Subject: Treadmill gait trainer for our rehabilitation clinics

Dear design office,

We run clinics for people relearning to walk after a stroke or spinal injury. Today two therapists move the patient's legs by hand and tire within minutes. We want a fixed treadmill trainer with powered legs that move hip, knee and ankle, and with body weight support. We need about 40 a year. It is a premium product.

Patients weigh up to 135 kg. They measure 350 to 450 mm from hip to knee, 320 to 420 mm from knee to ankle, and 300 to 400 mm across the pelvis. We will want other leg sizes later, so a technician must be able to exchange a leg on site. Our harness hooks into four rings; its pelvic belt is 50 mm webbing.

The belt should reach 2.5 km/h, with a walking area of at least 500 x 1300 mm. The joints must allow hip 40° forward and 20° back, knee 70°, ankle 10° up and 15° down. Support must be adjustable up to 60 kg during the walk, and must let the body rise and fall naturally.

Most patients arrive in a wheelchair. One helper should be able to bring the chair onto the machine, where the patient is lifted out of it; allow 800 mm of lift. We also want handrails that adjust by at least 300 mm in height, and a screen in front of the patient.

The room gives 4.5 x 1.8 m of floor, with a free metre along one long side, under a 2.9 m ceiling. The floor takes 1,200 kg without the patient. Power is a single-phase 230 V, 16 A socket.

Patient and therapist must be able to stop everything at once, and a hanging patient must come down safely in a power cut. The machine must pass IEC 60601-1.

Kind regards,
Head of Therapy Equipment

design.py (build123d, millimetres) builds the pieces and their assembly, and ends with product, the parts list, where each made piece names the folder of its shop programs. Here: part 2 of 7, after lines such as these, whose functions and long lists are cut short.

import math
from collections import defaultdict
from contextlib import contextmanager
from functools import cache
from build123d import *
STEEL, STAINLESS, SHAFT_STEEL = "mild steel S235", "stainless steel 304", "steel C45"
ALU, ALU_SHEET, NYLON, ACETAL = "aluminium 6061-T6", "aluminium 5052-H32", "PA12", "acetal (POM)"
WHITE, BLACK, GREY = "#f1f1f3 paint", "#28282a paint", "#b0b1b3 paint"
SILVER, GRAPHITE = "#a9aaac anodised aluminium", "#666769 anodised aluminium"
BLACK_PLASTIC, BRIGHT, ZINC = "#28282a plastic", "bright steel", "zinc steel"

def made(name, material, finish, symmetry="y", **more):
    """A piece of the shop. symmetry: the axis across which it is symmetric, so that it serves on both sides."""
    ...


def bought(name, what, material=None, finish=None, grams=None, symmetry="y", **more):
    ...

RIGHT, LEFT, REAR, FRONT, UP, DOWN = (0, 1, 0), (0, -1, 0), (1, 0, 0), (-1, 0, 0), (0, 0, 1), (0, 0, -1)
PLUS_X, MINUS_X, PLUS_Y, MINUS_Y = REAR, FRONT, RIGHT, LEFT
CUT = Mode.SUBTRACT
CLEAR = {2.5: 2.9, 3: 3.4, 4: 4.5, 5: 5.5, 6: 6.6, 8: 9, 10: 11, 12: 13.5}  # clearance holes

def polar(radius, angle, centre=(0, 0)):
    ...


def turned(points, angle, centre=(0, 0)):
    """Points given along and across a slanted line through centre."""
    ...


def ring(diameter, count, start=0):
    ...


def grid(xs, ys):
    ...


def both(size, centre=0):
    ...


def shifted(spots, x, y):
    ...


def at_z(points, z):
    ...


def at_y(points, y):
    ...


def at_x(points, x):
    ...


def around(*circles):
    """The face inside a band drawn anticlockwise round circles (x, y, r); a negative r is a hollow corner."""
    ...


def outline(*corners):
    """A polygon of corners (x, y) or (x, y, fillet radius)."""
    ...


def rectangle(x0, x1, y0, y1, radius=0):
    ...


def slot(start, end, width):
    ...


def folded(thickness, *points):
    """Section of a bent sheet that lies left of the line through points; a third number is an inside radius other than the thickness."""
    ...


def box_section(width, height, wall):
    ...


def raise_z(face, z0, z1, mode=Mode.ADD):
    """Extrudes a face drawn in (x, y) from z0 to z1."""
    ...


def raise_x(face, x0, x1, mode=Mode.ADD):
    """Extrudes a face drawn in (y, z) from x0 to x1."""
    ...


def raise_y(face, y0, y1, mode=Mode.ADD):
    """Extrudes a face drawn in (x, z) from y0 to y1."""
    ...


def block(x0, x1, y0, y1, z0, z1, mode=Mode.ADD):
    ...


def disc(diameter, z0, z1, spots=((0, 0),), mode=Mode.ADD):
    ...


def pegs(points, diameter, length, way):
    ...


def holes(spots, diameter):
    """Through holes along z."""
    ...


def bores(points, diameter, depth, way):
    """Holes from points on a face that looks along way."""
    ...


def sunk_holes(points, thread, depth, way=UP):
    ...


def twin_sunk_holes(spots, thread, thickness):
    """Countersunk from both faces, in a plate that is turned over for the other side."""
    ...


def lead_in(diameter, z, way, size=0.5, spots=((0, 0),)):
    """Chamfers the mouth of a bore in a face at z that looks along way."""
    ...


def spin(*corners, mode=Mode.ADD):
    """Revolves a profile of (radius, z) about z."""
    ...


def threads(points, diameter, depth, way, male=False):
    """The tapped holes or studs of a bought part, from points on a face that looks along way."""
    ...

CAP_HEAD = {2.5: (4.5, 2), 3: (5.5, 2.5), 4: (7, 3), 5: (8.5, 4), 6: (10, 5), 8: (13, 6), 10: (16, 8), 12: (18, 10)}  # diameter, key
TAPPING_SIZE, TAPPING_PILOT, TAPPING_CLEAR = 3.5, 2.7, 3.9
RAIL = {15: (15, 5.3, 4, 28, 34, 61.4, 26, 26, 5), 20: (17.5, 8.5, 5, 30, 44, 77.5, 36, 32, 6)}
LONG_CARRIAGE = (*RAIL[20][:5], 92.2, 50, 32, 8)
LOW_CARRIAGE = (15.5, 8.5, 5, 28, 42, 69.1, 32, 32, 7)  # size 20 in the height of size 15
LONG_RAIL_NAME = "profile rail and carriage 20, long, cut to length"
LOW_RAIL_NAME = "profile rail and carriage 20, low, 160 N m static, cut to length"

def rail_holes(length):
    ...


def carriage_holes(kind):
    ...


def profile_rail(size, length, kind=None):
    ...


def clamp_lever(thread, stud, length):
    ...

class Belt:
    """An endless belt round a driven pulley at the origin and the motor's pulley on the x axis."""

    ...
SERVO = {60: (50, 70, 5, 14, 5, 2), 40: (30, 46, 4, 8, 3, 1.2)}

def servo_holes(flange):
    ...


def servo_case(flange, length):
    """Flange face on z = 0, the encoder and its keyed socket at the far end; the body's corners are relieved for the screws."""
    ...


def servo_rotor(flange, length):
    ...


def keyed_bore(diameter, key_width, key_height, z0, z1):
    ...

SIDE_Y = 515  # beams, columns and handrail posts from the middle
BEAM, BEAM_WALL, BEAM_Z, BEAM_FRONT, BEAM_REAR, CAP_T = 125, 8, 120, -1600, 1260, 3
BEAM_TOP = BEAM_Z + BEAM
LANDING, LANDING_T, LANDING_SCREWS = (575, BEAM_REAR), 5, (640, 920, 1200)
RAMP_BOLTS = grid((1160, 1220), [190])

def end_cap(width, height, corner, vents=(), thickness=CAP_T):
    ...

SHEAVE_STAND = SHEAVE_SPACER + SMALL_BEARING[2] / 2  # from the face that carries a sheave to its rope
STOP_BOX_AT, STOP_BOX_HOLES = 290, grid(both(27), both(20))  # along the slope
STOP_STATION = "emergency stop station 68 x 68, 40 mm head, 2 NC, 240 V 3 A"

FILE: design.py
@bought("Stop box", STOP_STATION, "PC", "#d9d400 plastic", 150)
def make_stop_box():
    with BuildPart() as box:
        raise_z(rectangle(-34, 34, -34, 34, 6), 0, 50)
        fillet(box.faces().sort_by(Axis.Z)[-1].edges(), 3)
        disc(30, 50, 55)
        bores([(0, 0, 55)], 16.1, 25, UP)
        holes(STOP_BOX_HOLES, CLEAR[4])
        bores(at_z(STOP_BOX_HOLES, 50), 8, 44, UP)
    return box.part


@bought("Stop button", STOP_STATION, "PC", "#d8343a plastic", 25)
def make_stop_button():
    with BuildPart() as head:
        spin((0, 35), (8, 35), (8, 60), (24, 60), (24, 68, 3), (14, 79, 14), (0, 79))
    return head.part


# Landing and ramp
KERB, KERB_X, KERB_Z, RAMP_END, RAMP_CHEEK_T, RAMP_T = (120, 60, 3), (470, 1250), 278, 1775, 10, 5
RAMP_HALF = SIDE_Y - BEAM / 2 - RAMP_CHEEK_T
LANDING_TOP = BEAM_TOP + LANDING_T
RAMP_SLOPE = 25
RAMP_LENGTH = 560
RAMP_START = (BEAM_REAR + 3, LANDING_TOP)
JOIST, LANDING_JOISTS, RAMP_JOISTS = (40, 40, 3), (650, 880, 1110), (130, 330)
NIP_GUARD = (543, 286)  # the landing's tongue ends 6 from the walking belt
KEY_NOTCH, KEY_COVER = (37, 70), (57, 94, 3)  # a hexagon key reaches the belt's tracking screws here, with the nip guard in place
KEY_COVER_SCREWS = grid([LANDING[0] + 46], both(30))


@made("Landing", ALU_SHEET, "#8c8d90 paint")
def make_landing():
    with BuildPart() as plate:
        raise_z(rectangle(*LANDING, *both(SIDE_Y + BEAM / 2 - 6), 4), 0, LANDING_T)
        raise_z(rectangle(NIP_GUARD[0], LANDING[0] + 10, *both(NIP_GUARD[1]), 4), 0, LANDING_T)
        holes(grid(LANDING_SCREWS, both(SIDE_Y)), CLEAR[8])
        for y in both(AXLE_BOLT_Y):
            raise_z(rectangle(LANDING[0] - 10, LANDING[0] + KEY_NOTCH[0], *both(KEY_NOTCH[1] / 2, y), 4), 0, LANDING_T, CUT)
            holes(shifted(KEY_COVER_SCREWS, 0, y), 4)
    return plate.part


@made("Tracking cover", ALU_SHEET, "#8c8d90 paint")
def make_tracking_cover():
    length, width, thickness = KEY_COVER
    with BuildPart() as cover:
        raise_z(rectangle(LANDING[0], LANDING[0] + length, *both(width / 2), 5), 0, thickness)
        sunk_holes(at_z(KEY_COVER_SCREWS, thickness), 4, thickness)
    return cover.part


@made("Joist", ALU, "#8c8d90 paint")
def make_joist():
    with BuildPart() as tube:
        raise_y(Pos(0, -JOIST[1] / 2) * box_section(*JOIST), *both(RAMP_HALF - 4))
    return tube.part


@made("Kerb", ALU, WHITE)
def make_kerb():
    with BuildPart() as tube:
        raise_x(Pos(0, KERB[1] / 2) * box_section(*KERB), *KERB_X)
        bores(at_z(grid(LANDING_SCREWS, [0]), 0), CLEAR[8], KERB[2], DOWN)
        bores(at_z(grid(LANDING_SCREWS, [0]), KERB[1]), 16, KERB[2], UP)
    return tube.part


@made("Kerb cap", ALU_SHEET, WHITE)
def make_kerb_cap():
    return end_cap(*KERB[:2], KERB[2] + 2)


@made("Ramp deck", ALU_SHEET, "#8c8d90 paint")
def make_ramp_deck():
    with BuildPart() as plate:
        raise_z(rectangle(0, RAMP_LENGTH, *both(RAMP_HALF)), -RAMP_T, 0)
    return plate.part


@made("Ramp cheek", ALU_SHEET, WHITE, "z")
def make_ramp_cheek():
    with BuildPart() as cheek:
        raise_z(outline((1130, 160, 10), (BEAM_REAR + 10, 150, 10), (BEAM_REAR + 10, 20), (RAMP_END - 75, 20), (RAMP_END - 65, 0), (RAMP_END, 0), (RAMP_END, 58, 10), (BEAM_REAR + 3, LANDING_TOP + 4),
                        (BEAM_REAR + 3, BEAM_TOP - 3), (1130, BEAM_TOP - 3, 6)), 0, RAMP_CHEEK_T)
        holes(RAMP_BOLTS, CLEAR[8])
    return cheek.part


# ======================================================================================================
# Legs. Plates are drawn about their joint's axis: x toward the rear, y up, z outward from the patient.
# ======================================================================================================
LEG_X, HIP_Z, THIGH, SHANK, SOLE_DROP = -345, 1080, 330, 300, 75
HIP_PLATE_OUT, LINK_T, DRIVE_T, MOTOR_PLATE_T, INNER_T = 238, 12, 10, 6, 3
LINK_HALF, LINK_HUB, LINK_TRAVEL = 36, 40, 130
THIGH_OUT = 258  # from the middle of the machine to the thigh's inner face
THIGH_LINE, CALF_LINE, FOOT_LINE = 180, 174, 178  # and to the patient's limbs: at the narrowest hip width, cuffs and soles still pass each other by 25

# Strain wave units by size: flange, its thickness and bolt circle, screw, body, body past the seat, output face before the seat,
# output and its bolt circle, output pilot, input end past the seat, input and its bolt circle
REDUCER = {25: (115, 9, 102, 4, 90, 27.5, 21, 76, 57, 30, 33.5, 42, 34), 17: (84, 7, 74, 3, 64, 28.5, 20, 54, 40, 20, 35.5, 32, 24)}
OUTPUT_SCREWS = {25: (6, 8), 17: (5, 6)}  # thread, count
REDUCER_NAME = {25: "strain wave reducer unit 25, 80 to 1, 63 N m, sealed, with crossed roller bearing",
                17: "strain wave reducer unit 17, 100 to 1, 24 N m, sealed, with crossed roller bearing"}
HIP_SEAT = THIGH_OUT + LINK_T + REDUCER[25][6]
KNEE_SEAT = THIGH_OUT + LINK_T + RAIL[20][3]
SHANK_OUT = KNEE_SEAT - REDUCER[25][6] - LINK_T
ANKLE_SEAT = SHANK_OUT + LINK_T + LOW_CARRIAGE[3]
FOOT_OUT = ANKLE_SEAT - REDUCER[17][6] - LINK_T
PILOT_PROUD, SENSOR_STAND = {25: 1, 17: 2}, 3  # brings the magnet on the pilot within 1.2 of its sensor
INNER_GAP = 44  # from a drive plate to the inner plate that faces the patient

HIP_BELT, KNEE_BELT, ANKLE_BELT = Belt(5, 100, 42, 28, 10), Belt(5, 90, 42, 32, 10), Belt(3, 100, 45, 30, 10)
HIP_SLANT, KNEE_SLANT, ANKLE_SLANT = 25, 42, 22  # of the line from the axis to the motor; the knee's motor stands a finger's gap from the bent shank
KNEE_LOBE = (100, 82)  # the middle of the cover round that motor
HIP_POST, SHORT_POST = 40, 20  # height of the motor plate over the drive plate
BELT_PLANE = {60: 15, 40: 13.5}  # over the motor's flange
MOTOR_POSTS = {60: [(-41, 0), (41, -20), (41, 20)], 40: [(-30, 0), (30, -13), (30, 13)]}
HIP_RANGE, KNEE_RANGE, ANKLE_RANGE, OVERRUN = (-25, 45), (-80, 0), (-20, 15), 2

# Mechanical stops, just past each range, for the drives' peak torque
THIGH_LUG, SHANK_LUG, LUG_HALF, LUG_TIP = 90, 175, 9, 60
STOP_PAD, STOP_FROM, STOP_SCREWS = (16, 3), 43, [polar(69, 19), polar(69, 36)]  # along and across the lug that lies on the stop
HIP_STOPS = [(THIGH_LUG - HIP_RANGE[0] + OVERRUN, 1), (THIGH_LUG - HIP_RANGE[1] - OVERRUN, -1)]  # the lug's angle, and the side of it that the stop stands on
KNEE_STOPS = [(SHANK_LUG - KNEE_RANGE[1] - OVERRUN, -1)]
KNEE_BUFFER, FOOT_BEAM = polar(68, 33.5), (30, -16, -39)  # the foot arm's rear, upper and lower edge: it stays 15 above the foot rails with the sole on the belt
ANKLE_BUFFERS = turned([(FOOT_BEAM[0] + 8, -32)], OVERRUN - ANKLE_RANGE[0]) + turned([(-52, FOOT_BEAM[1] + 8)], -OVERRUN - ANKLE_RANGE[1])
HIP_SPACERS = [(-45, 78), (40, 100), (190, -4), (95, -15)]
KNEE_SPACERS = [(-74, 60), (-80, 28), polar(KNEE_BELT.centres + 41, KNEE_SLANT)]
ANKLE_SPACERS = [(58, -5), polar(ANKLE_BELT.centres + 30, ANKLE_SLANT)]
HIP_COVER_SCREWS, KNEE_COVER_SCREWS = [(-76, 50), (120, 140), (248, 15)], [(-102, 44), (-50, 100), (156, 68), (49, 126)]
GUARD_EARS = grid([45], both(43))
SENSOR_HOLES, SENSOR_CAP_SCREWS = grid(both(12), [0]), ring(54, 4, 45)
EXCHANGE_BOLTS, EXCHANGE_DOWELS = grid((273, 303), (5, 115)), grid([288], (35, 85))  # leg exchange face: four M8, two 10 mm dowels
DOWEL_SLOT = (10.05, 1)  # the upper dowel only clocks the leg: its slot's width, and its play each way along the line of the dowels
POWER_PLUG, SIGNAL_PLUG, LEAD_WAY = (225, 80), (225, 38), 12
BELT_LOOPS, BELT_LOOP_SPAN = [(-58, 35), (140, 60)], 70  # the harness's pelvic belt is strapped to each hip plate

# Length slides: from the joint above to the top of the gearbox and of the rail, the rail's size and length, its carriage
THIGH_SLIDE, SHANK_SLIDE = (84, 62, 20, 222, LONG_CARRIAGE), (68, 68, 20, 197, LOW_CARRIAGE)
RAIL_A, SCREW_A, SCREW_W, SCREW_HALF = -12, 23, 14, 10
GEARBOX, NUT_LENGTH, SUPPORT_LENGTH = 26, 24, 8
SUPPORT_DROP = GEARBOX + NUT_LENGTH + LINK_TRAVEL
GEARBOX_HOLES = grid(both(5.5), [-GEARBOX / 2])
NUT_HOLES = grid(both(5.5), [-GEARBOX - NUT_LENGTH / 2])
SUPPORT_HOLES = grid(both(5.5), [-SUPPORT_DROP - SUPPORT_LENGTH / 2])
LINK_COVER_T, LINK_COVER_TOP, LINK_COVER_LENGTH, DIAL = 2, 48, 162, 14
LINK_COVER_SCREWS = both(41)

# Cuffs: a square rod on the link, a block that is set fore and aft along it, and a shell that is set sideways on the block's arm
THIGH_CUFF, SHANK_CUFF, SHANK_ROD_STAND = 165, 146, 27  # the shank's rod stands off, so that it passes the knee cover
CUFF_ROD, CUFF_BORE, CUFF_ROD_A, CUFF_ROD_SCREWS = 14, 14.2, (-85, 156), both(25)
CUFF_BACKS = (52, 125)  # least and most from the link's line to a shell's back
CUFF_HEAD, CUFF_BLOCK_HALF, CUFF_ARM_T, CUFF_PITCH = 30, 14, 14, 18
CUFF_T, CUFF_HEIGHT, CUFF_BEND, CUFF_LINER, CUFF_STRAP, CUFF_EYE = 5, 70, 10, 5, (50, 2), 10
# Open troughs, in which the strap holds a larger limb: half the back, flank, back behind the link's line, the limb's radius as set, and the flanks' angle
THIGH_SHELL, CALF_SHELL = (24, 36, 60, 55, 45), (22, 34, 52, 47, 55)  # for 110 to 170 and 85 to 125 across
CUFF_SCREWS = both(CUFF_PITCH / 2)
# The shells stand in their outermost holes, and go inward for a larger limb at a wider hip setting
THIGH_ARM_HOLES = [THIGH_OUT - CUFF_ROD / 2 - THIGH_LINE + CUFF_PITCH * (k - 0.5) for k in range(4)]
CALF_ARM_HOLES = [SHANK_OUT - SHANK_ROD_STAND - CUFF_ROD / 2 - CALF_LINE + CUFF_PITCH * (k - 0.5) for k in range(3)]
CUFF_HEAD_A = (CUFF_T + CUFF_ARM_T - CUFF_HEAD, CUFF_T + CUFF_ARM_T)  # from the shell's back
CUFF_ROD_STOPS = (CUFF_BACKS[0] + CUFF_HEAD_A[0] - CAP_HEAD[5][0] / 2, CUFF_BACKS[1] + CUFF_HEAD_A[1] + CAP_HEAD[5][0] / 2)

# The toe spring hangs from a perforated bar on the ankle unit's lever, and so keeps its length whatever the shank's
TOE_X, TOE_BAR_Y, ANCHOR_LENGTH, TOE_SPRING_IN = -132, 220, 22, 17
TOE_TIP, TOE_LEVER_SCREWS, TOE_LEVER_STAND, TOE_LEVER_T = (TOE_X, -26), [(-54, 40), (-76, 56)], 20, 6
TOE_BAR, TOE_BAR_PITCH, TOE_BAR_SCREWS = (8, 18, 140), 15, grid([0], both(4.5))


def flange_holes(size):
    return ring(REDUCER[size][2], 6)


def output_holes(size):
    return ring(REDUCER[size][8], OUTPUT_SCREWS[size][1])


def input_holes(size):
    return ring(REDUCER[size][12], 3)


def motor_posts(flange, belt, slant):
    return turned(shifted(MOTOR_POSTS[flange], belt.centres, 0), slant)


def reducer_housing(size):
    flange, thick, _, screw, body, depth, face, output = REDUCER[size][:8]
    with BuildPart() as housing:
        spin((output / 2 + 0.1, 1 - face), (body / 2, 1 - face), (body / 2, -thick), (flange / 2, -thick), (flange / 2, 0), (body / 2 - 0.01, 0),
             (body / 2 - 0.01, depth - 1), (body / 2 - 1, depth), (10.05, depth), (10.05, -2), (output / 2 + 0.1, -2))
        holes(flange_holes(size), CLEAR[screw])
    return housing.part


def reducer_output(size):
    face, output, _, pilot = REDUCER[size][6:10]
    end = -face - LINK_T - PILOT_PROUD[size]
    with BuildPart() as part:
        spin((0, end), (pilot / 2 - 0.5, end), (pilot / 2 - 0.01, end + 0.5), (pilot / 2 - 0.01, -face), (output / 2, -face), (output / 2, -2.1), (0, -2.1))
        bores(at_z(output_holes(size), -face), OUTPUT_SCREWS[size][0], 10, DOWN)
    return part.part


def reducer_input(size):
    depth, end, diameter = REDUCER[size][5], *REDUCER[size][10:12]
    with BuildPart() as shaft:
        disc(20, -1.9, depth + 0.1)
        disc(diameter, depth + 0.1, end)
        bores(at_z(input_holes(size), end), 3, 5, UP)
    return shaft.part


@bought("Reducer housing", REDUCER_NAME[25], "alloy steel", "grey steel", 1490)
def make_reducer_housing():
    return reducer_housing(25)


@bought("Reducer output", REDUCER_NAME[25], "bearing steel", BRIGHT, 420, threads=threads(at_z(output_holes(25), -REDUCER[25][6]), OUTPUT_SCREWS[25][0], 10, DOWN))
def make_reducer_output():
    return reducer_output(25)


@bought("Reducer input", REDUCER_NAME[25], "alloy steel", BRIGHT, 135, threads=threads(at_z(input_holes(25), REDUCER[25][10]), 3, 5, UP))
def make_reducer_input():
    return reducer_input(25)


@bought("Ankle reducer housing", REDUCER_NAME[17], "alloy steel", "grey steel", 700)
def make_ankle_reducer_housing():
    return reducer_housing(17)


@bought("Ankle reducer output", REDUCER_NAME[17], "bearing steel", BRIGHT, 200, threads=threads(at_z(output_holes(17), -REDUCER[17][6]), OUTPUT_SCREWS[17][0], 10, DOWN))
def make_ankle_reducer_output():
    return reducer_output(17)


@bought("Ankle reducer input", REDUCER_NAME[17], "alloy steel", BRIGHT, 100, threads=threads(at_z(input_holes(17), REDUCER[17][10]), 3, 5, UP))
def make_ankle_reducer_input():
    return reducer_input(17)


SERVO_400 = "AC servo motor 400 W 200 V, 1.27 N m, 4.5 peak, 6000 rpm, 17-bit absolute encoder, 60 flange"
SERVO_200 = "AC servo motor 200 W 200 V, 0.64 N m, 2.2 peak, 6000 rpm, 17-bit absolute encoder, 60 flange"
SERVO_100 = "AC servo motor 100 W 200 V, 0.32 N m, 1.1 peak, 6000 rpm, 17-bit absolute encoder, 40 flange"
SERVO_400_LENGTH, SERVO_200_LENGTH, SERVO_100_LENGTH = 86, 70, 68


@bought("Servo 400", SERVO_400, "aluminium", BLACK, 985)
def make_servo_400():
    return servo_case(60, SERVO_400_LENGTH)


@bought("Servo 400 rotor", SERVO_400, "steel", BRIGHT, 115)
def make_servo_400_rotor():
    return servo_rotor(60, SERVO_400_LENGTH)


@bought("Servo 200", SERVO_200, "aluminium", BLACK, 705)
def make_servo_200():
    return servo_case(60, SERVO_200_LENGTH)


@bought("Servo 200 rotor", SERVO_200, "steel", BRIGHT, 95)
def make_servo_200_rotor():
    return servo_rotor(60, SERVO_200_LENGTH)


@bought("Servo 100", SERVO_100, "aluminium", BLACK, 370)
def make_servo_100():
    return servo_case(40, SERVO_100_LENGTH)


@bought("Servo 100 rotor", SERVO_100, "steel", BRIGHT, 30)
def make_servo_100_rotor():
    return servo_rotor(40, SERVO_100_LENGTH)


PULLEY_WEB, PULLEY_SET = 6, {60: (4, 26), 40: (4, 23)}  # set screw and its height


def reducer_pulley(belt, size, post, flange):
    """Centred on the reducer's input end, which lies on z = 0."""
    end, diameter, circle = REDUCER[size][10:]
    middle = DRIVE_T + post + BELT_PLANE[flange] - end
    with BuildPart() as pulley:
        disc(diameter + 6, -3, middle - belt.width / 2 - 2)
        belt.pulley(belt.driven, middle)
        disc(diameter, -3, 0, mode=CUT)
        disc(circle + 7, PULLEY_WEB, middle + belt.width, mode=CUT)
        holes(input_holes(size), CLEAR[3])
    return pulley.part


def motor_pulley(belt, flange):
    shaft, (screw, height) = SERVO[flange][3], PULLEY_SET[flange]
    with BuildPart() as pulley:
        belt.pulley(belt.driver, BELT_PLANE[flange])
        disc(shaft + 16, BELT_PLANE[flange] + belt.width / 2 + 2, height + screw)
        keyed_bore(*SERVO[flange][3:], 0, height + screw)
        bores([(-shaft / 2 - 8, 0, height)], screw, shaft / 2 + 8, MINUS_X)
    return pulley.part


def pulley_thread(flange):
    return threads([(-SERVO[flange][3] / 2 - 8, 0, PULLEY_SET[flange][1])], PULLEY_SET[flange][0], 8, MINUS_X)


@bought("Hip reducer pulley", "timing pulley HTD 5M, 42 teeth, 10 mm belt, long flange hub", "aluminium 6061", "aluminium", 130)
def make_hip_reducer_pulley():
    return reducer_pulley(HIP_BELT, 25, HIP_POST, 60)


@bought("Knee reducer pulley", "timing pulley HTD 5M, 42 teeth, 10 mm belt, flange hub", "aluminium 6061", "aluminium", 100)
def make_knee_reducer_pulley():
    return reducer_pulley(KNEE_BELT, 25, SHORT_POST, 60)


@bought("Ankle reducer pulley", "timing pulley HTD 3M, 45 teeth, 10 mm belt, flange hub", "aluminium 6061", "aluminium", 40)
def make_ankle_reducer_pulley():
    return reducer_pulley(ANKLE_BELT, 17, SHORT_POST, 40)


@bought("Hip motor pulley", "timing pulley HTD 5M, 28 teeth, 10 mm belt, bore 14, keyway", "aluminium 6061", "aluminium", 60, threads=pulley_thread(60))
def make_hip_motor_pulley():
    return motor_pulley(HIP_BELT, 60)


@bought("Knee motor pulley", "timing pulley HTD 5M, 32 teeth, 10 mm belt, bore 14, keyway", "aluminium 6061", "aluminium", 75, threads=pulley_thread(60))
def make_knee_motor_pulley():
    return motor_pulley(KNEE_BELT, 60)


@bought("Ankle motor pulley", "timing pulley HTD 3M, 30 teeth, 10 mm belt, bore 8, keyway", "aluminium 6061", "aluminium", 28, threads=pulley_thread(40))
def make_ankle_motor_pulley():
    return motor_pulley(ANKLE_BELT, 40)


@bought("Hip belt", "timing belt HTD 5M, 10 wide, endless, 500 long", "rubber", "black rubber", 17, "z", flexible=True)
def make_hip_belt():
    return HIP_BELT.solid()


@bought("Knee belt", "timing belt HTD 5M, 10 wide, endless, 450 long", "rubber", "black rubber", 16, "z", flexible=True)
def make_knee_belt():
    return KNEE_BELT.solid()


@bought("Ankle belt", "timing belt HTD 3M, 10 wide, endless, 300 long", "rubber", "black rubber", 7, "z", flexible=True)
def make_ankle_belt():
    return ANKLE_BELT.solid()


def motor_plate(flange):
    reach = MOTOR_POSTS[flange][1][0] + 8
    with BuildPart() as plate:
        raise_z(outline((-reach - 1, -9, 5), (-flange / 2, -flange / 2 - 3, 5), (reach, -flange / 2 - 3, flange / 5), (reach, flange / 2 + 3, flange / 5), (-flange / 2, flange / 2 + 3, 5), (-reach - 1, 9, 5)), 0, MOTOR_PLATE_T)
        Hole(SERVO[flange][0] / 2 + 0.02)
        holes(servo_holes(flange), SERVO[flange][2])
        for x, y in MOTOR_POSTS[flange]:  # slots that tension the belt
            raise_z(slot((x - 1.5, y), (x + 1.5, y), CLEAR[4]), 0, MOTOR_PLATE_T, CUT)
    return plate.part


@made("Motor plate", ALU, SILVER)
def make_motor_plate():
    return motor_plate(60)


@made("Ankle motor plate", ALU, SILVER)
def make_ankle_motor_plate():
    return motor_plate(40)


@bought("Stop buffer", "polyurethane stop buffer 16 x 12 on a steel post, M8", "steel", "black rubber", 28, threads=threads([(0, 0, 0)], 8, 9, UP, True))
def make_stop_buffer():
    with BuildPart() as buffer:
        spin((0, -33), (8, -33, 2), (8, -21), (6, -21), (6, 0), (4, 0), (4, 9), (0, 9))
    return buffer.part


@bought("Knee buffer", "polyurethane stop buffer 20 x 12 on a steel post, M10", "steel", "black rubber", 50, threads=threads([(0, 0, 0)], 10, DRIVE_T, UP, True))
def make_knee_buffer():
    with BuildPart() as buffer:
        spin((0, -33), (10, -33, 2), (10, -21), (8, -21), (8, 0), (5, 0), (5, DRIVE_T), (0, DRIVE_T))
    return buffer.part


def stop_screws(stops):
    return [spot for angle, side in stops for spot in turned([(x, side * y) for x, y in STOP_SCREWS], angle)]


@made("Stop block", ALU, SILVER, "z")
def make_stop_block():
    """Stands beside the reducer's flange and brings the jaw into the link's plane."""
    with BuildPart() as part:
        raise_z(slot(*STOP_SCREWS, 18), 0, REDUCER[25][6])
        holes(STOP_SCREWS, CLEAR[8])
    return part.part


@made("Stop jaw", STEEL, ZINC, "z")
def make_stop_jaw():
    face = LUG_HALF + STOP_PAD[1]
    with BuildPart() as jaw:
        raise_z(around((STOP_FROM + 0.5, face + 2, 2), (STOP_SCREWS[0][0], face + 10, 10), (*STOP_SCREWS[1], 10), (*polar(STOP_FROM + 5, 32), 4)), 0, LINK_T)
        holes(STOP_SCREWS, CLEAR[8])
    return jaw.part


@bought("Stop pad", "polyurethane stop pad 16 x 12 x 3, 90 Shore A", "TPU", "black rubber", 1, "z")
def make_stop_pad():
    with BuildPart() as pad:
        block(STOP_FROM + 1, STOP_FROM + 1 + STOP_PAD[0], LUG_HALF, LUG_HALF + STOP_PAD[1], 0, LINK_T)
    return pad.part


def reducer_seat(size):
    Hole(REDUCER[size][4] / 2 + 0.01)
    for z, way in ((0, DOWN), (DRIVE_T, UP)):
        lead_in(REDUCER[size][4] + 0.02, z, way)
    holes(flange_holes(size), REDUCER[size][3])


def output_seat(size):
    Hole(REDUCER[size][9] / 2 + 0.01)
    holes(output_holes(size), CLEAR[OUTPUT_SCREWS[size][0]])


def motor_window(flange, belt, slant):
    half = flange / 2 + 4
    raise_z(Rot(0, 0, slant) * rectangle(*both(half, belt.centres), *both(half - 1), 6), 0, DRIVE_T, CUT)


def carriage_drop(slide):
    """From the joint above to the middle of the carriage, with the link at its shortest."""
    return slide[1] + (slide[3] - LINK_TRAVEL) / 2


def slider_screws(slide, length):
    """About the joint below: the screws of the carriage, and those of the nut."""
    return shifted([(y, x) for x, y in carriage_holes(slide[4])], RAIL_A, length - carriage_drop(slide)), shifted(NUT_HOLES, SCREW_A, length - slide[0])


def slider_holes(slide, length):
    """Four M5 of grade 12.9, at 9 kN each, hold the slider on its carriage by friction: 120 N m at the ankle and 160 at the knee."""
    on_carriage, on_nut = slider_screws(slide, length)
    holes(on_carriage, CLEAR[slide[4][2]])
    holes(on_nut, CLEAR[4])


def tongue(slide, length):
    """The slider's tongue, from its rear edge past the dial and over the top to its front edge."""
    nut, top, edge = length - slide[0] - GEARBOX - NUT_LENGTH / 2, length - carriage_drop(slide) + slide[4][6] / 2 + 5, LINK_HALF - 5
    return [(edge, nut + 4, 4), (18, nut + 13, -5), (9, top, 4), (-edge, top, 4)]


@made("Hip plate", ALU, GRAPHITE, "z")
def make_hip_plate():
    with BuildPart() as plate:
        raise_z(outline((-84, -55, 50), (70, -55, 40), (150, -20, 40), (315, -20, 8), (315, 135, 8), (255, 135, 20), (225, 146, 20), (-14, 146, 40), (-84, 88, 50)), 0, LINK_T)
        Hole(20.5)  # room for the sensor board
        holes(SENSOR_CAP_SCREWS, 3)
        holes(HIP_SPACERS, 6)
        holes(HIP_COVER_SCREWS, TAPPING_CLEAR)
        holes(EXCHANGE_BOLTS, CLEAR[8])
        locating, (x, y) = EXCHANGE_DOWELS
        holes([locating], 10.02)
        raise_z(slot(*grid([x], both(DOWEL_SLOT[1], y)), DOWEL_SLOT[0]), 0, LINK_T, CUT)
        holes([POWER_PLUG], 25)
        holes([SIGNAL_PLUG], 20)
        holes([(x, y + step) for x, y in BELT_LOOPS for step in both(BELT_LOOP_SPAN / 2)], 4)
    return plate.part


@made("Hip drive plate", ALU, SILVER, "z")
def make_hip_drive_plate():
    end = turned([(HIP_BELT.centres + 39, 36, 10), (HIP_BELT.centres + 39, -30, 10)], HIP_SLANT)
    with BuildPart() as plate:
        raise_z(around((0, 0, 59), (*polar(90, -32), -20), (*HIP_SPACERS[2], 13), end[1], end[0], (*HIP_SPACERS[1], 13), (*HIP_SPACERS[0], 13), (*stop_screws(HIP_STOPS)[1], 11)), 0, DRIVE_T)
        reducer_seat(25)
        motor_window(60, HIP_BELT, HIP_SLANT)
        holes(motor_posts(60, HIP_BELT, HIP_SLANT), 4)
        holes(HIP_SPACERS, CLEAR[6])
        holes(stop_screws(HIP_STOPS), 8)
    return plate.part


def link_plate(slide, cuff, lug):
    top, rail_top, size, rail, _ = slide
    with BuildPart() as plate:
        hub, bottom = (0, 0, LINK_HUB), -rail_top - rail - 2
        root = math.sqrt((LINK_HUB + 4.01) ** 2 - (LUG_HALF + 4) ** 2)
        flanks = turned([(root, -LUG_HALF - 4, -4), (LUG_TIP - 3, 3 - LUG_HALF, 3), (LUG_TIP - 3, LUG_HALF - 3, 3), (root, LUG_HALF + 4, -4)], lug)
        raise_z(around((LINK_HALF - 5, bottom + 5, 5), (LINK_HALF + 10, -20, -10), hub, *flanks, hub, (-LINK_HALF - 10, -20, -10), (5 - LINK_HALF, bottom + 5, 5)), 0, LINK_T)
        output_seat(25)
        holes([(RAIL_A, y - rail_top - rail / 2) for y in rail_holes(rail)], RAIL[size][2])
        twin_sunk_holes(shifted(GEARBOX_HOLES + SUPPORT_HOLES, SCREW_A, -top), 4, LINK_T)
        holes(grid(CUFF_ROD_SCREWS, [-cuff]), 6)
        for way in (PLUS_X, MINUS_X):
            bores([(way[0] * LINK_HALF, y - top - LINK_COVER_LENGTH / 2, LINK_T / 2) for y in LINK_COVER_SCREWS], 3, 12, way)
    return plate.part


@made("Thigh plate", ALU, SILVER, "z")
def make_thigh_plate():
    return link_plate(THIGH_SLIDE, THIGH_CUFF, THIGH_LUG)


@made("Shank plate", ALU, SILVER, "z")
def make_shank_plate():
    return link_plate(SHANK_SLIDE, SHANK_CUFF, SHANK_LUG)


@made("Knee plate", ALU, SILVER, "z")
def make_knee_plate():
    reach = KNEE_BELT.centres
    arm = turned([(63, -25, -4), (reach - 39, -14, 5), (reach - 28, 27, -6), (reach + 28, 27, -6), (reach + 39, -24, 5), (reach + 44, -24, 5), (reach + 41, 20, 8), (reach + 20, 34, 6), (reach - 24, 37, 8)], KNEE_SLANT)
    with BuildPart() as plate:
        raise_z(around((0, 0, 59), *arm, (LINK_HALF + 4, 78, -5), *tongue(THIGH_SLIDE, THIGH), (-LINK_HALF - 9, 82, -10), (*KNEE_SPACERS[0], 10), (*KNEE_SPACERS[1], 10)), 0, DRIVE_T)
        reducer_seat(25)
        slider_holes(THIGH_SLIDE, THIGH)
        raise_z(slot((0, 85), (0, THIGH - 170), 30), 0, DRIVE_T, CUT)
        holes(motor_posts(60, KNEE_BELT, KNEE_SLANT) + KNEE_SPACERS, 4)
        holes(stop_screws(KNEE_STOPS), 8)
        holes([KNEE_BUFFER], 10)
    return plate.part


@made("Ankle plate", ALU, SILVER, "z")
def make_ankle_plate():
    reach = ANKLE_BELT.centres
    arm = turned([(45, -43, 8), (reach + 35, -26, 8), (reach + 35, 26, 8)], ANKLE_SLANT)
    with BuildPart() as plate:
        raise_z(around((*ANKLE_BUFFERS[1], 9), (0, 0, 45), *arm, (LINK_HALF + 4, 62, -5), *tongue(SHANK_SLIDE, SHANK), (-LINK_HALF - 9, 58, -10), (*TOE_LEVER_SCREWS[1], 8)), 0, DRIVE_T)
        reducer_seat(17)
        slider_holes(SHANK_SLIDE, SHANK)
        motor_window(40, ANKLE_BELT, ANKLE_SLANT)
        raise_z(slot((0, 85), (0, SHANK - 155), 30), 0, DRIVE_T, CUT)
        holes(motor_posts(40, ANKLE_BELT, ANKLE_SLANT) + ANKLE_SPACERS + turned(GUARD_EARS, ANKLE_SLANT) + TOE_LEVER_SCREWS, 4)
        holes(ANKLE_BUFFERS, 8)
    return plate.part


SOLE_A, SOLE_LENGTH, SOLE_WIDTH, SOLE_T = -35, 230, 152, 5
SOLE_TAB, SOLE_SLANT = (114, -23), 30  # the tab's width and top; it leans in, so that the sole runs 30 inside the belt's edge
SOLE_SCREWS = grid((SOLE_A - 45, SOLE_A, SOLE_A + 45), [-31])
FOOT_IN, HEEL_A, TOE_A = FOOT_OUT - FOOT_LINE, 20, -90  # the foot's middle from the foot arm; heel cup and toe strap
SOLE_HOLES, HEEL_CUP, TOE_STRAP = both(25), (92, 60), (104, 55)  # inside: width and height, for a shoe; the cup ends below the ankle


@made("Foot arm", ALU, SILVER, "z")
def make_foot_arm():
    rear, top, bottom = FOOT_BEAM
    with BuildPart() as arm:
        raise_z(around((rear - 6, bottom + 6, 6), (rear - 6, -10, 6), (0, 0, 28), (-36, top + 6, -6), (*TOE_TIP, top - TOE_TIP[1]), (-95, bottom + 10, 10)), 0, LINK_T)
        output_seat(17)
        holes(SOLE_SCREWS + [TOE_TIP], 5)
    return arm.part


@made("Sole", ALU_SHEET, GRAPHITE, "x")
def make_sole():
    """Its tab lies on the foot arm at z = 0. In stance it lies flat on the belt, which then bears the patient, not the ankle's drive."""
    (width, top), edge = SOLE_TAB, -SOLE_SLANT - 8
    with BuildPart() as sole:
        raise_y(rectangle(*both(SOLE_LENGTH / 2), -SOLE_WIDTH, edge, 25), -SOLE_DROP, SOLE_T - SOLE_DROP)
        raise_x(folded(SOLE_T, (top, 0), (SOLE_SLANT - SOLE_DROP, 0, 7.5), (-SOLE_DROP, -SOLE_SLANT, 7.5), (-SOLE_DROP, edge)), *both(width / 2))
        holes(shifted(SOLE_SCREWS, -SOLE_A, 0), CLEAR[5])
        bores(at_y(grid(both(HEEL_A - SOLE_A), [z - FOOT_IN for z in SOLE_HOLES]), SOLE_T - SOLE_DROP), 4, SOLE_T, PLUS_Y)
    return sole.part


@made("Heel cup", NYLON, BLACK_PLASTIC)
def make_heel_cup():
    width, height = HEEL_CUP
    with BuildPart() as cup:
        disc(width + 8, 0, height)
        disc(width, 3, height, mode=CUT)
        raise_y(outline((-12, 0), (width, 0), (width, height), (14, height, 20), (-12, height - 22, 10)), *both(width), Mode.INTERSECT)
        holes(grid([0], SOLE_HOLES), CLEAR[4])
    return cup.part


@bought("Toe strap", "padded foot strap with ratchet buckle, 40 wide", "PA6", BLACK_PLASTIC, 60)
def make_toe_strap():
    with BuildPart() as strap:
        half, top = TOE_STRAP[0] / 2, TOE_STRAP[1] + 3
        raise_x(outline((-half - 3, 0, 4), (half + 3, 0, 4), (half + 3, top + 3, 40), (-half - 3, top + 3, 40)), -20, 20)
        raise_x(outline((-half, 3, 1), (half, 3, 1), (half, top, 37), (-half, top, 37)), -20, 20, CUT)
        holes(grid([0], SOLE_HOLES), CLEAR[4])
        disc(7, 10, top + 3, grid([0], SOLE_HOLES), CUT)
    return strap.part


@bought("Spring anchor", "spring anchor post M5 x 22, grooved", "stainless steel", BRIGHT, 10, threads=threads([(0, 0, 0)], 5, 10, DOWN, True))
def make_spring_anchor():
    with BuildPart() as anchor:
        disc(5, -10, 0)
        disc(6, 0, ANCHOR_LENGTH)
        disc(8, 0, TOE_SPRING_IN - 1)
        disc(8, TOE_SPRING_IN + 1, ANCHOR_LENGTH)
    return anchor.part


@made("Toe lever", ALU_SHEET, SILVER, "z")
def make_toe_lever():
    root, brace = TOE_LEVER_SCREWS
    with BuildPart() as lever:
        raise_z(around((*root, 8), (TOE_X + 49, 158, -40), (TOE_X, TOE_BAR_Y + 4, 9), (TOE_X + 31, 152, 40), (*brace, 11)), 0, TOE_LEVER_T)
        holes(TOE_LEVER_SCREWS + shifted(TOE_BAR_SCREWS, TOE_X, TOE_BAR_Y), CLEAR[4])
    return lever.part

TOE_BAR_OUT = ANKLE_SEAT - TOE_LEVER_STAND - TOE_LEVER_T


@made("Toe bar", ALU, SILVER, "x")
def make_toe_bar():
    """Reaches in along -z; its other holes take further lifting straps."""
    thickness, height, length = TOE_BAR
    first = TOE_BAR_OUT - FOOT_OUT + TOE_SPRING_IN
    with BuildPart() as bar:
        block(*both(thickness / 2), *both(height / 2), -length, 0)
        bores(at_z(TOE_BAR_SCREWS, 0), 4, 13, UP)
        bores([(thickness / 2, 5 - height / 2, -z) for z in range(first, length - 5, TOE_BAR_PITCH)], 5, thickness, PLUS_X)
    return bar.part


# 13 N as drawn, 24 N with the toes fully down
TOE_SPRING = {"wire": 1.6, "outer": 15, "active_coils": 97, "free_length": 180, "fitted_length": TOE_BAR_Y - TOE_BAR[1] / 2 - TOE_TIP[1] - 4}


def coil_spring(spring):
    with BuildPart() as coil:
        disc(spring["outer"], 0, spring["fitted_length"])
        Hole(spring["outer"] / 2 - spring["wire"])
    return coil.part


@made("Toe spring", STAINLESS, BRIGHT)
def make_toe_spring():
    return coil_spring(TOE_SPRING)


LENGTH_SCREW = "lead screw Tr12 x 3 with mitre gearbox, bronze nut and end support, 130 stroke"


@bought("Length gearbox", LENGTH_SCREW, "aluminium", "aluminium", 60, "x", threads=threads(at_z(GEARBOX_HOLES, 0), 4, 9, DOWN))
def make_length_gearbox():
    with BuildPart() as case:
        block(*both(SCREW_HALF + 1), -GEARBOX, 0, 0, GEARBOX + 1)
        bores([(0, -GEARBOX, SCREW_W)], 8.1, 9, MINUS_Y)
        bores([(0, -GEARBOX / 2, GEARBOX + 1)], 8.1, GEARBOX + 1 - SCREW_W, UP)
        bores(at_z(GEARBOX_HOLES, 0), 4, 9, DOWN)
    return case.part


@bought("Length support", LENGTH_SCREW, "aluminium", "aluminium", 20, "x", threads=threads(at_z(SUPPORT_HOLES, 0), 4, 9, DOWN))
def make_length_support():
    with BuildPart() as support:
        block(*both(SCREW_HALF), -SUPPORT_DROP - SUPPORT_LENGTH, -SUPPORT_DROP, 0, 24)
        bores([(0, -SUPPORT_DROP, SCREW_W)], 8.1, SUPPORT_LENGTH, PLUS_Y)
        bores(at_z(SUPPORT_HOLES, 0), 4, 9, DOWN)
    return support.part


@bought("Length screw", LENGTH_SCREW, "steel", BRIGHT, 130, "x")
def make_length_screw():
    with BuildPart() as screw:
        pegs([(0, 8.9 - GEARBOX, SCREW_W)], 8, SUPPORT_DROP + SUPPORT_LENGTH - GEARBOX + 8, MINUS_Y)
        pegs([(0, -GEARBOX - 0.05, SCREW_W)], 12, SUPPORT_DROP - GEARBOX - 0.1, MINUS_Y)
    return screw.part


def length_nut(top):
    with BuildPart() as nut:
        block(*both(SCREW_HALF), -GEARBOX - NUT_LENGTH, -GEARBOX, 3, top)
        bores([(0, -GEARBOX, SCREW_W)], 12.1, NUT_LENGTH, PLUS_Y)
        bores(at_z(NUT_HOLES, top), 4, 7, UP)
    return nut.part


@bought("Length nut", LENGTH_SCREW, "bronze", "bronze", 80, "x", threads=threads(at_z(NUT_HOLES, LOW_CARRIAGE[3]), 4, 7, UP))
def make_length_nut():
    return length_nut(LOW_CARRIAGE[3])


@bought("Thigh nut", LENGTH_SCREW, "bronze", "bronze", 88, "x", threads=threads(at_z(NUT_HOLES, RAIL[20][3]), 4, 7, UP))
def make_thigh_nut():
    return length_nut(RAIL[20][3])


@bought("Length dial", LENGTH_SCREW, "steel", "grey steel", 25, "x")
def make_length_dial():
    centre = [(0, -GEARBOX / 2)]
    with BuildPart() as dial:
        disc(8, SCREW_W + 0.1, LINK_COVER_TOP - 5, centre)
        disc(DIAL, LINK_COVER_TOP - 5, LINK_COVER_TOP + 1, centre)
        raise_z(outline(*shifted(ring(7, 6), *centre[0])), LINK_COVER_TOP - 4, LINK_COVER_TOP + 1, CUT)
    return dial.part


@bought("Link rail", LOW_RAIL_NAME, "bearing steel", "ground steel", 410)
def make_link_rail():
    return profile_rail(*SHANK_SLIDE[2:])


@bought("Thigh rail", LONG_RAIL_NAME, "bearing steel", "ground steel", 490)
def make_thigh_rail():
    return profile_rail(*THIGH_SLIDE[2:4])


@made("Link cover", ALU_SHEET, GREY)
def make_link_cover():
    """A dial window at each end, so that it serves either leg."""
    half = LINK_HALF + LINK_COVER_T
    with BuildPart() as cover:
        raise_y(folded(LINK_COVER_T, (half, -LINK_T), (half, LINK_COVER_TOP), (-half, LINK_COVER_TOP), (-half, -LINK_T)), *both(LINK_COVER_LENGTH / 2))
        holes(grid([SCREW_A], both((LINK_COVER_LENGTH - GEARBOX) / 2)), DIAL + 1)
        bores(at_x(grid(LINK_COVER_SCREWS, [-LINK_T / 2]), half), CLEAR[3], 2 * half, PLUS_X)
    return cover.part


def cuff_block(arm_holes):
    """The shell's back lies at x = 0; the rod runs along x, and the arm reaches in along y."""
    (front, rear), half, tip = CUFF_HEAD_A, CUFF_BLOCK_HALF, arm_holes[-1] + 9
    with BuildPart() as part:
        raise_z(outline((front, -half, 2), (rear, -half, 2), (rear, tip, 3), (CUFF_T, tip, 3), (CUFF_T, half, 6), (front, half, 2)), *both(half))
        raise_x(rectangle(*both(CUFF_BORE / 2), *both(CUFF_BORE / 2)), front, rear, CUT)
        bores([(CUFF_T, y, 0) for y in arm_holes], 6, CUFF_ARM_T, MINUS_X)
        holes([((front + rear) / 2, 0)], 6)
    return part.part


@made("Cuff block", ALU, SILVER, "z")
def make_cuff_block():
    return cuff_block(CALF_ARM_HOLES)


@made("Thigh cuff block", ALU, SILVER, "z")
def make_thigh_cuff_block():
    return cuff_block(THIGH_ARM_HOLES)


@made("Cuff rod", "alloy steel 42CrMo4", ZINC)
def make_cuff_rod():
    with BuildPart() as rod:
        block(*CUFF_ROD_A, *both(CUFF_ROD / 2), *both(CUFF_ROD / 2))
        holes(grid(CUFF_ROD_SCREWS, [0]), CLEAR[6])
        bores([(x, CUFF_ROD / 2, 0) for x in CUFF_ROD_STOPS], 5, CUFF_ROD, PLUS_Y)
    return rod.part


CUFF_LEVER_SCREW, CUFF_LEVER_TURN = 10, 12  # the handle is set a little inward, and so passes the hip cover


@bought("Cuff lever", "adjustable clamping lever M6 x 10, lever 63 mm", "zinc", BLACK, 55, threads=threads([(0, 0, 0)], 6, CUFF_LEVER_SCREW, DOWN, True))
def make_cuff_lever():
    return clamp_lever(6, CUFF_LEVER_SCREW, 63)


def on_flank(shell, points):
    """Points given along a flank from its corner and into the trough, on both flanks; the shell's back lies at x = 0."""
    one = turned(points, 90 + shell[4], (0, shell[0]))
    return [one, [(x, -y, *more) for x, y, *more in one]]


def trough(shell, flank, radius, thickness, inward=False):
    """Section of the shell, or of what lines it."""
    [tip], [other] = on_flank(shell, [(flank, 0)])
    line = [tip, (0, shell[0], radius), (0, -shell[0], radius), other]
    return folded(thickness, *(line[::-1] if inward else line))


def cuff_shell(shell):
    half, flank = shell[:2]
    with BuildPart() as cuff:
        raise_z(trough(shell, flank, CUFF_BEND, CUFF_T), *both(CUFF_HEIGHT / 2))
        for side in (-1, 1):  # a slot for the strap in each flank
            along = polar(1, 90 + shell[4])
            face = Plane((0, side * half, 0), x_dir=(along[0], side * along[1], 0), z_dir=(along[1], -side * along[0], 0))
            extrude(face * rectangle(flank - CUFF_EYE - 6, flank - CUFF_EYE, *both(CUFF_STRAP[0] / 2 + 2), 2.5), amount=CUFF_T, mode=CUT)
        sunk_holes([(0, y, 0) for y in CUFF_SCREWS], 6, CUFF_T, MINUS_X)
    return cuff.part


def cuff_liner(shell):
    with BuildPart() as liner:
        raise_z(trough(shell, shell[1] - CUFF_EYE - 7, CUFF_BEND - CUFF_LINER, CUFF_LINER, True), *both(CUFF_HEIGHT / 2))
        bores([(0, y, 0) for y in CUFF_SCREWS], 14, 2 * CUFF_LINER, PLUS_X)
    return liner.part


def cuff_strap(shell):
    """Each end goes through a slot and is sewn back round the flank's edge."""
    (width, thick), (_, flank, back, radius, _) = CUFF_STRAP, shell
    eyes = [spot for [spot] in on_flank(shell, [(flank - CUFF_EYE / 2, -CUFF_T / 2)])]
    eye = math.hypot(CUFF_EYE, CUFF_T) / 2 + 0.05
    with BuildPart() as strap:
        for more, mode in ((thick, Mode.ADD), (0, CUT)):
            raise_z(around((*eyes[0], eye + more), (-back, 0, radius + more), (*eyes[1], eye + more)), *both(width / 2), mode)
        block(eyes[0][0], back, *both(2 * back), *both(width / 2), CUT)
        disc(2 * (eye + thick), *both(width / 2), eyes)
        holes(eyes, 2 * eye)
    return strap.part


@made("Cuff", ALU_SHEET, GREY)
def make_cuff():
    return cuff_shell(CALF_SHELL)


@made("Thigh cuff", ALU_SHEET, GREY)
def make_thigh_cuff():
    return cuff_shell(THIGH_SHELL)


@bought("Cuff liner", "self-adhesive closed-cell foam pad, 70 x 75 x 5", "foam", "#b4b4b6 fabric", 2)
def make_cuff_liner():
    return cuff_liner(CALF_SHELL)


@bought("Thigh cuff liner", "self-adhesive closed-cell foam pad, 70 x 85 x 5", "foam", "#b4b4b6 fabric", 3)
def make_thigh_cuff_liner():
    return cuff_liner(THIGH_SHELL)


@bought("Cuff strap", "padded webbing strap with cam buckle, 50 x 450, 2 kN", "fabric", "#b4b4b6 fabric", 45)
def make_cuff_strap():
    return cuff_strap(CALF_SHELL)


@bought("Thigh cuff strap", "padded webbing strap with cam buckle, 50 x 650, 2 kN", "fabric", "#b4b4b6 fabric", 60)
def make_thigh_cuff_strap():
    return cuff_strap(THIGH_SHELL)


@bought("Belt loop", "footman loop for 50 mm webbing, two holes at 70", "stainless steel", BRIGHT, 18)
def make_belt_loop():
    half = BELT_LOOP_SPAN / 2
    with BuildPart() as loop:
        raise_x(folded(3, (-half - 6, 0), (6 - half, 0, 1), (9 - half, 5, 1), (half - 9, 5, 1), (half - 6, 0, 1), (half + 6, 0)), -5, 5)
        holes(grid([0], both(half)), CLEAR[4])
    return loop.part


def blend(base, face, share, inset):
    return [(x0 + share * (x1 - x0), y0 + share * (y1 - y0), r0 + share * (r1 - r0) - inset) for (x0, y0, r0), (x1, y1, r1) in zip(base, face)]


def crowned(base, face, shoulder, top, wall=0):
    """A cover's body: straight sides to the shoulder, then a crown that draws in from the base outline to the face's."""
    with BuildPart() as body:
        rise = top - wall - shoulder
        loft([Pos(0, 0, shoulder + rise * t) * around(*blend(base, face, t * t, wall)) for t in (0, 0.25, 0.5, 0.75, 1)])
        raise_z(around(*blend(base, face, 0, wall)), -wall, shoulder)
    return body.part


COVER_WALL, COVER_RING = 3, 66
HIP_COVER_OUT, KNEE_COVER_OUT, HIP_NOTCH, KNEE_NOTCH = 378, 365, 72, 75  # a link cover slides 4 under its notch's roof
HIP_BASE = [(-12, -6, 72), (212, -10, 42), (200, 36, 60), (196, 114, 36), (6, 108, 42), (-32, 56, 54)]
HIP_FACE = [(-4, -4, 58), (204, 4, 34), (196, 38, 48), (192, 88, 28), (28, 58, 34), (-16, 22, 44)]
KNEE_BASE = [(0, 0, 66), (*KNEE_LOBE, 66), (-46, 44, 64)]
KNEE_FACE = [(0, 0, 48), (*KNEE_LOBE, 48), (-44, 44, 48)]
# The notches that thigh and shank swing in: at the ends of its range a link stays a finger's gap of 25 from their edges
HIP_SWING = [(-110, -100), (-110, 12), (-68, 12), (-43, -24), (104, -24), (104, -100)]
KNEE_SWING, KNEE_SWING_FRONT = [(30, -90), (30, -30), (104, 46), (174, 36), (174, -90)], (-63, -22)
KNEE_RING = (-41, 44)
HIP_COVER_EXIT, KNEE_COVER_ENTRY, KNEE_COVER_EXIT, COVER_EXIT_Z, KNEE_LEAD_Z = 120, 66, 54, 26, 16  # cable ways


def cover_bosses(spots):
    disc(15, 0, 18, spots)
    bores(at_z(spots, 0), TAPPING_PILOT, 14, DOWN)


def finger_arch(base, notch, floor, roof):
    """Closes the notch that a link swings in, so that no finger gets at the belt"""
    with BuildPart() as arch:
        raise_z(around(*blend(base, base, 0, 1)), floor, roof + COVER_WALL)
        raise_z(outline(*notch), floor, roof + COVER_WALL, Mode.INTERSECT)
        disc(REDUCER[25][4] + 3, floor, roof + COVER_WALL, mode=CUT)
    return arch.part


def hip_bulkhead():
    """Shuts the belt's room off just above the drive plate; reducer and motor plate pass through it"""
    floor, corners = HIP_SEAT + DRIVE_T + 7 - HIP_PLATE_OUT - LINK_T, turned(grid([HIP_BELT.centres + 42], both(26)), HIP_SLANT)
    with BuildPart() as bulkhead:
        raise_z(around(*blend(HIP_BASE, HIP_BASE, 0, 1)), floor, floor + COVER_WALL)
        raise_z(around((0, 0, REDUCER[25][4] / 2 + 2), *[(x, y, 11) for x, y in corners]), floor, floor + COVER_WALL, CUT)
    return bulkhead.part


@made("Left hip cover", NYLON, WHITE)
def make_left_hip_cover():
    top = HIP_COVER_OUT - HIP_PLATE_OUT - LINK_T
    with BuildPart() as cover:
        add(crowned(HIP_BASE, HIP_FACE, top - 50, top))
        add(crowned(HIP_BASE, HIP_FACE, top - 50, top, COVER_WALL), mode=CUT)
        add(hip_bulkhead())
        add(finger_arch(HIP_BASE, shifted(HIP_SWING[:2], 0, COVER_WALL) + shifted(HIP_SWING[2:], COVER_WALL, COVER_WALL), 52, HIP_NOTCH))
        raise_z(outline(*HIP_SWING), -1, HIP_NOTCH, CUT)
        cover_bosses(HIP_COVER_SCREWS)
        disc(COVER_RING, top, top + 1)
        disc(COVER_RING - 10, top, top + 1, mode=CUT)
        bores([(HIP_COVER_EXIT, -75, COVER_EXIT_Z)], LEAD_WAY, 25, MINUS_Y)
    return cover.part


@made("Right hip cover", NYLON, WHITE)
def make_right_hip_cover():
    with BuildPart() as cover:
        add(mirror(make_left_hip_cover(), Plane.XZ, mode=Mode.PRIVATE))
    return cover.part


@made("Left knee cover", NYLON, WHITE)
def make_left_knee_cover():
    top = KNEE_COVER_OUT - KNEE_SEAT + INNER_GAP
    with BuildPart() as cover:
        add(crowned(KNEE_BASE, KNEE_FACE, top - 26, top))
        add(crowned(KNEE_BASE, KNEE_FACE, top - 26, top, COVER_WALL), mode=CUT)
        add(finger_arch(KNEE_BASE, shifted(KNEE_SWING, -1.5, 1.5), KNEE_NOTCH, KNEE_NOTCH))
        block(*both(LINK_HALF + LINK_COVER_T + 2), 80, 150, -1, 67, CUT)  # the thigh slides in here
        raise_z(outline((KNEE_SWING_FRONT[0], KNEE_SWING[0][1]), KNEE_SWING_FRONT, *KNEE_SWING[2:]), -1, 26, CUT)
        raise_z(outline(*KNEE_SWING), 26, KNEE_NOTCH, CUT)
        cover_bosses(KNEE_COVER_SCREWS)
        disc(COVER_RING, top, top + 1, [KNEE_RING])
        disc(COVER_RING - 10, top, top + 1, [KNEE_RING], CUT)
        raise_z(around((18, -14, 16), (114, 62, 20)), top, top + 2)
        bores([(KNEE_COVER_ENTRY, 150, KNEE_LEAD_Z)], LEAD_WAY, 22, PLUS_Y)
        bores([(174, KNEE_COVER_EXIT, KNEE_LEAD_Z)], LEAD_WAY, 24, PLUS_X)
    return cover.part


@made("Right knee cover", NYLON, WHITE)
def make_right_knee_cover():
    with BuildPart() as cover:
        add(mirror(make_left_knee_cover(), Plane.XZ, mode=Mode.PRIVATE))
    return cover.part


@made("Knee inner plate", ALU_SHEET, GREY, "z")
def make_knee_inner_plate():
    with BuildPart() as plate:
        raise_z(around(*KNEE_BASE), 0, INNER_T)
        holes(KNEE_SPACERS, CLEAR[4])
        holes(KNEE_COVER_SCREWS, TAPPING_CLEAR)
        holes(SENSOR_HOLES, 2.5)
    return plate.part


@made("Ankle inner plate", ALU_SHEET, GRAPHITE, "z")
def make_ankle_inner_plate():
    with BuildPart() as plate:
        raise_z(around((0, 0, 27), (*ANKLE_SPACERS[0], 14), (*polar(ANKLE_BELT.centres + 10, ANKLE_SLANT), 28)), 0, INNER_T)
        holes(ANKLE_SPACERS, CLEAR[4])
        holes(SENSOR_HOLES, 2.5)
    return plate.part


@made("Sensor cap", ALU_SHEET, GRAPHITE)
def make_sensor_cap():
    with BuildPart() as cap:
        disc(66, 0, INNER_T)
        holes(SENSOR_CAP_SCREWS, CLEAR[3])
        holes(SENSOR_HOLES, 2.5)
    return cap.part


@made("Ankle guard", NYLON, GREY)
def make_ankle_guard():
    reach, top, wall = ANKLE_BELT.centres, SHORT_POST + 26, 2
    with BuildPart() as guard:
        shape = [(0, 0, 37), (reach + 33, -20, 10), (reach + 33, 20, 10)]
        raise_z(around(*shape), 0, top)
        fillet(guard.faces().sort_by(Axis.Z)[-1].edges(), 3)
        raise_z(slot(*GUARD_EARS, 14), 0, 3)
        raise_z(around(*blend(shape, shape, 0, wall)), 0, top - wall, CUT)
        holes([(reach, 0)], 27)
        holes(GUARD_EARS, CLEAR[4])
    return guard.part


SENSOR_BOARD, SENSOR_CORNER = (32, 26, 1.6), 4


@made("Sensor board", "FR4", "green", "x")
def make_sensor_board():
    with BuildPart() as board:
        raise_z(rectangle(*both(SENSOR_BOARD[0] / 2), *both(SENSOR_BOARD[1] / 2), SENSOR_CORNER), 0, SENSOR_BOARD[2])
        holes(SENSOR_HOLES, 2.7)
    return board.part


@bought("Sensor magnet", "MAGNET 6x2.5")
def make_sensor_magnet():
    with BuildPart() as magnet:
        disc(6, 0, 2.5)
    return magnet.part


def panel_socket(thread):
    """With its plug, on the side that z < 0."""
    r = thread / 2
    with BuildPart() as socket:
        spin((r - 4, -22), (r + 1, -22), (r + 1, -4), (r + 4, -4), (r + 4, 0), (r, 0), (r, LINK_T), (r - 4, LINK_T))
    return socket.part


@bought("Leg socket", "circular power socket M25, 9 poles and leading earth, 400 V 15 A, keyed, touch-safe, with its plug", "zinc", BLACK_PLASTIC, 110, threads=threads([(0, 0, 0)], 25, LINK_T, UP, True))
def make_leg_socket():
    return panel_socket(25)


@bought("Signal socket", "circular signal socket M20, 19 poles, screened, 60 V 2 A, keyed, with its plug", "zinc", BLACK_PLASTIC, 70, threads=threads([(0, 0, 0)], 20, LINK_T, UP, True))
def make_signal_socket():
    return panel_socket(20)


TIE_WIDTH = 4.8  # the ties' places and headings follow
LEAD_TIES = {"hip": [((HIP_COVER_EXIT, -52), -90)], "knee": [((KNEE_COVER_ENTRY, 135), -90), ((143, KNEE_COVER_EXIT), 0)]}


@bought("Cable tie", "cable tie 4.8 x 120, PA66", "PA6", BLACK_PLASTIC, 1)
def make_cable_tie():
    """Drawn tight round a spiral lead just inside a cover's hole, it keeps the pull off the plugs."""
    with BuildPart() as tie:
        disc(12, 0, TIE_WIDTH)
        block(4, 10, *both(3.5), 0, TIE_WIDTH)
        Hole(4.5)
    return tie.part


# ======================================================================================================
# Leg carrier: gate, depth box, mast, float and pelvis width. Heights count from the gate's lower edge.
# Upright plates are drawn in (y, z) and stand on their front face, or in (x, z) and stand on their inner face.
# ======================================================================================================
CARRIER_Z, PLATE_T, BUSH_FLANGE = 990, 12, 2
GATE_X, GATE_T, GATE_HEIGHT, GATE_FREE_END, GATE_SWING = 160, 15, 545, -545, 135  # open, it leaves the whole landing to a wheelchair
HINGE, HINGE_POST, HINGE_PIN, HINGE_BUSH = (195, 565), 50, 20, (25, 30)
LATCH, LATCH_ROD, LATCH_LIFT = (195, -505), 16, 30
LATCH_SPRING = {"wire": 1.6, "outer": 25, "active_coils": 9, "free_length": 105, "fitted_length": 80}  # shoots the bolt with 14 N
LATCH_SENSOR, LATCH_SENSOR_STAND, LATCH_SENSOR_SCREWS, LATCH_LEAD_Z = (26, 54, 12), 8, grid([LATCH[0]], both(22, LATCH[1])), 958
GATE_TUBE, GATE_TUBE_Z = (40, 60, 6), (30, GATE_HEIGHT - 30)
# The gate's middle is cranked to the rear: mast and legs draw back into it, and so pass the left column at any hip width
GATE_CRANK, GATE_CRANK_ANGLE, GATE_CRANK_Y, GATE_BEND = 170, 55, 200, 120
GATE_PLATE_X, GATE_PLATE_HALF, GATE_WING_Y = GATE_X + GATE_CRANK, 135, (-SIDE_Y, -275)
GATE_PLATE_BOLTS, GATE_WING_BOLTS, GATE_PAD_Y = both(30) + both(95), (-485, -425), -493
LUG_T, LUG_GAP, LUG_PLAY = 15, 3, 1  # the gate rests on the lower lug; the play above takes the welds' tolerance
GATE_EARTH = (HINGE[0] + GATE_TUBE[0] / 2, 440, GATE_TUBE_Z[0])
GATE_BUFFER, GATE_BUFFER_THREAD = (36, 40), 12  # the open gate's lower tube meets it: diameter and height
GATE_STOP = turned([(48, (GATE_TUBE[0] + GATE_BUFFER[0]) / 2)], GATE_SWING - 90, HINGE)[0]
CATCH_ARM, CATCH_PIN, CATCH_LIFT, CATCH_THREAD = 70, 8, 8, 26  # holds the gate open
CATCH = polar(CATCH_ARM, GATE_SWING - 90, HINGE)

DEPTH_BACK, DEPTH_FORWARD, DEPTH_Z, DEPTH_END, DEPTH_ARM_Y, DEPTH_ARM_HALF = 210, 40, 320, 580, 60, 130
DEPTH_WALL_Y, DEPTH_WALL_X = DEPTH_ARM_Y + PLATE_T + RAIL[20][3], (GATE_PLATE_X + GATE_T, DEPTH_END - DEPTH_FORWARD)
DEPTH_RAIL_LENGTH = 450
DEPTH_RAIL_X = DEPTH_END - DEPTH_RAIL_LENGTH / 2
DEPTH_CARRIAGES = [DEPTH_WALL_X[0] + 44 + step for step in (0, 110)]
ARM_SCREWS, WALL_SCREWS, END_SCREWS = (DEPTH_Z - 105, DEPTH_Z, DEPTH_Z + 105), both(145, DEPTH_Z) + both(115, DEPTH_Z), both(40, DEPTH_Z)
DEPTH_NUT_HOLES, DEPTH_COLLAR = ring(46, 4, 45), 26

MAST_X, MAST_HALF, MAST_HEIGHT, MAST_FRONT, BAR_T = 98, 165, 725, 55, 15
MAST_BACK, MAST_TOP = MAST_X + PLATE_T, MAST_HEIGHT - BAR_T
LOWER_BY, RAISE_BY, LIMIT_Z, LIMIT_T = 120, 330, 635, 18
HEIGHT_RAIL_Y, HEIGHT_RAIL_LENGTH, TIE_ROD_Y, LIFT_X = 105, LIMIT_Z - BAR_T, 47, 82
HEIGHT_CARRIAGES = (BAR_T + LOWER_BY + RAIL[20][5] / 2, LIMIT_Z - RAISE_BY - RAIL[20][5] / 2)
LIFT_NUT_Z, JACK_SHAFT_X, JACK_SHAFT_Z, JACK_SHAFT_HALF, SHAFT_BLOCK_Y = 220, 122, 680, 262, 145
LIFT_NUT_HOLES = grid(both(16), both(16, LIFT_NUT_Z))
JACK_HALF, JACK_HOLES = 38, grid((72, 126), both(30))
BAR_SCREWS_Y, SIDE_BAR_SCREWS = (-128, -75), (60, 340, 620)
MAST_SHEAVE, MAST_CHEEK_Y = (88, MAST_HEIGHT + 73), -SHEAVE_STAND - 10
MAST_CHEEK_SCREWS = grid(both(14, MAST_SHEAVE[0]), [MAST_CHEEK_Y + 5])
DUCT_Z, DUCT_HALF = (260, 440), 12.5

CARRIAGE_X = MAST_X - RAIL[20][3] - PLATE_T
FLOAT_X = CARRIAGE_X - RAIL[15][3] - PLATE_T
SADDLE_X = FLOAT_X - RAIL[15][3] - PLATE_T
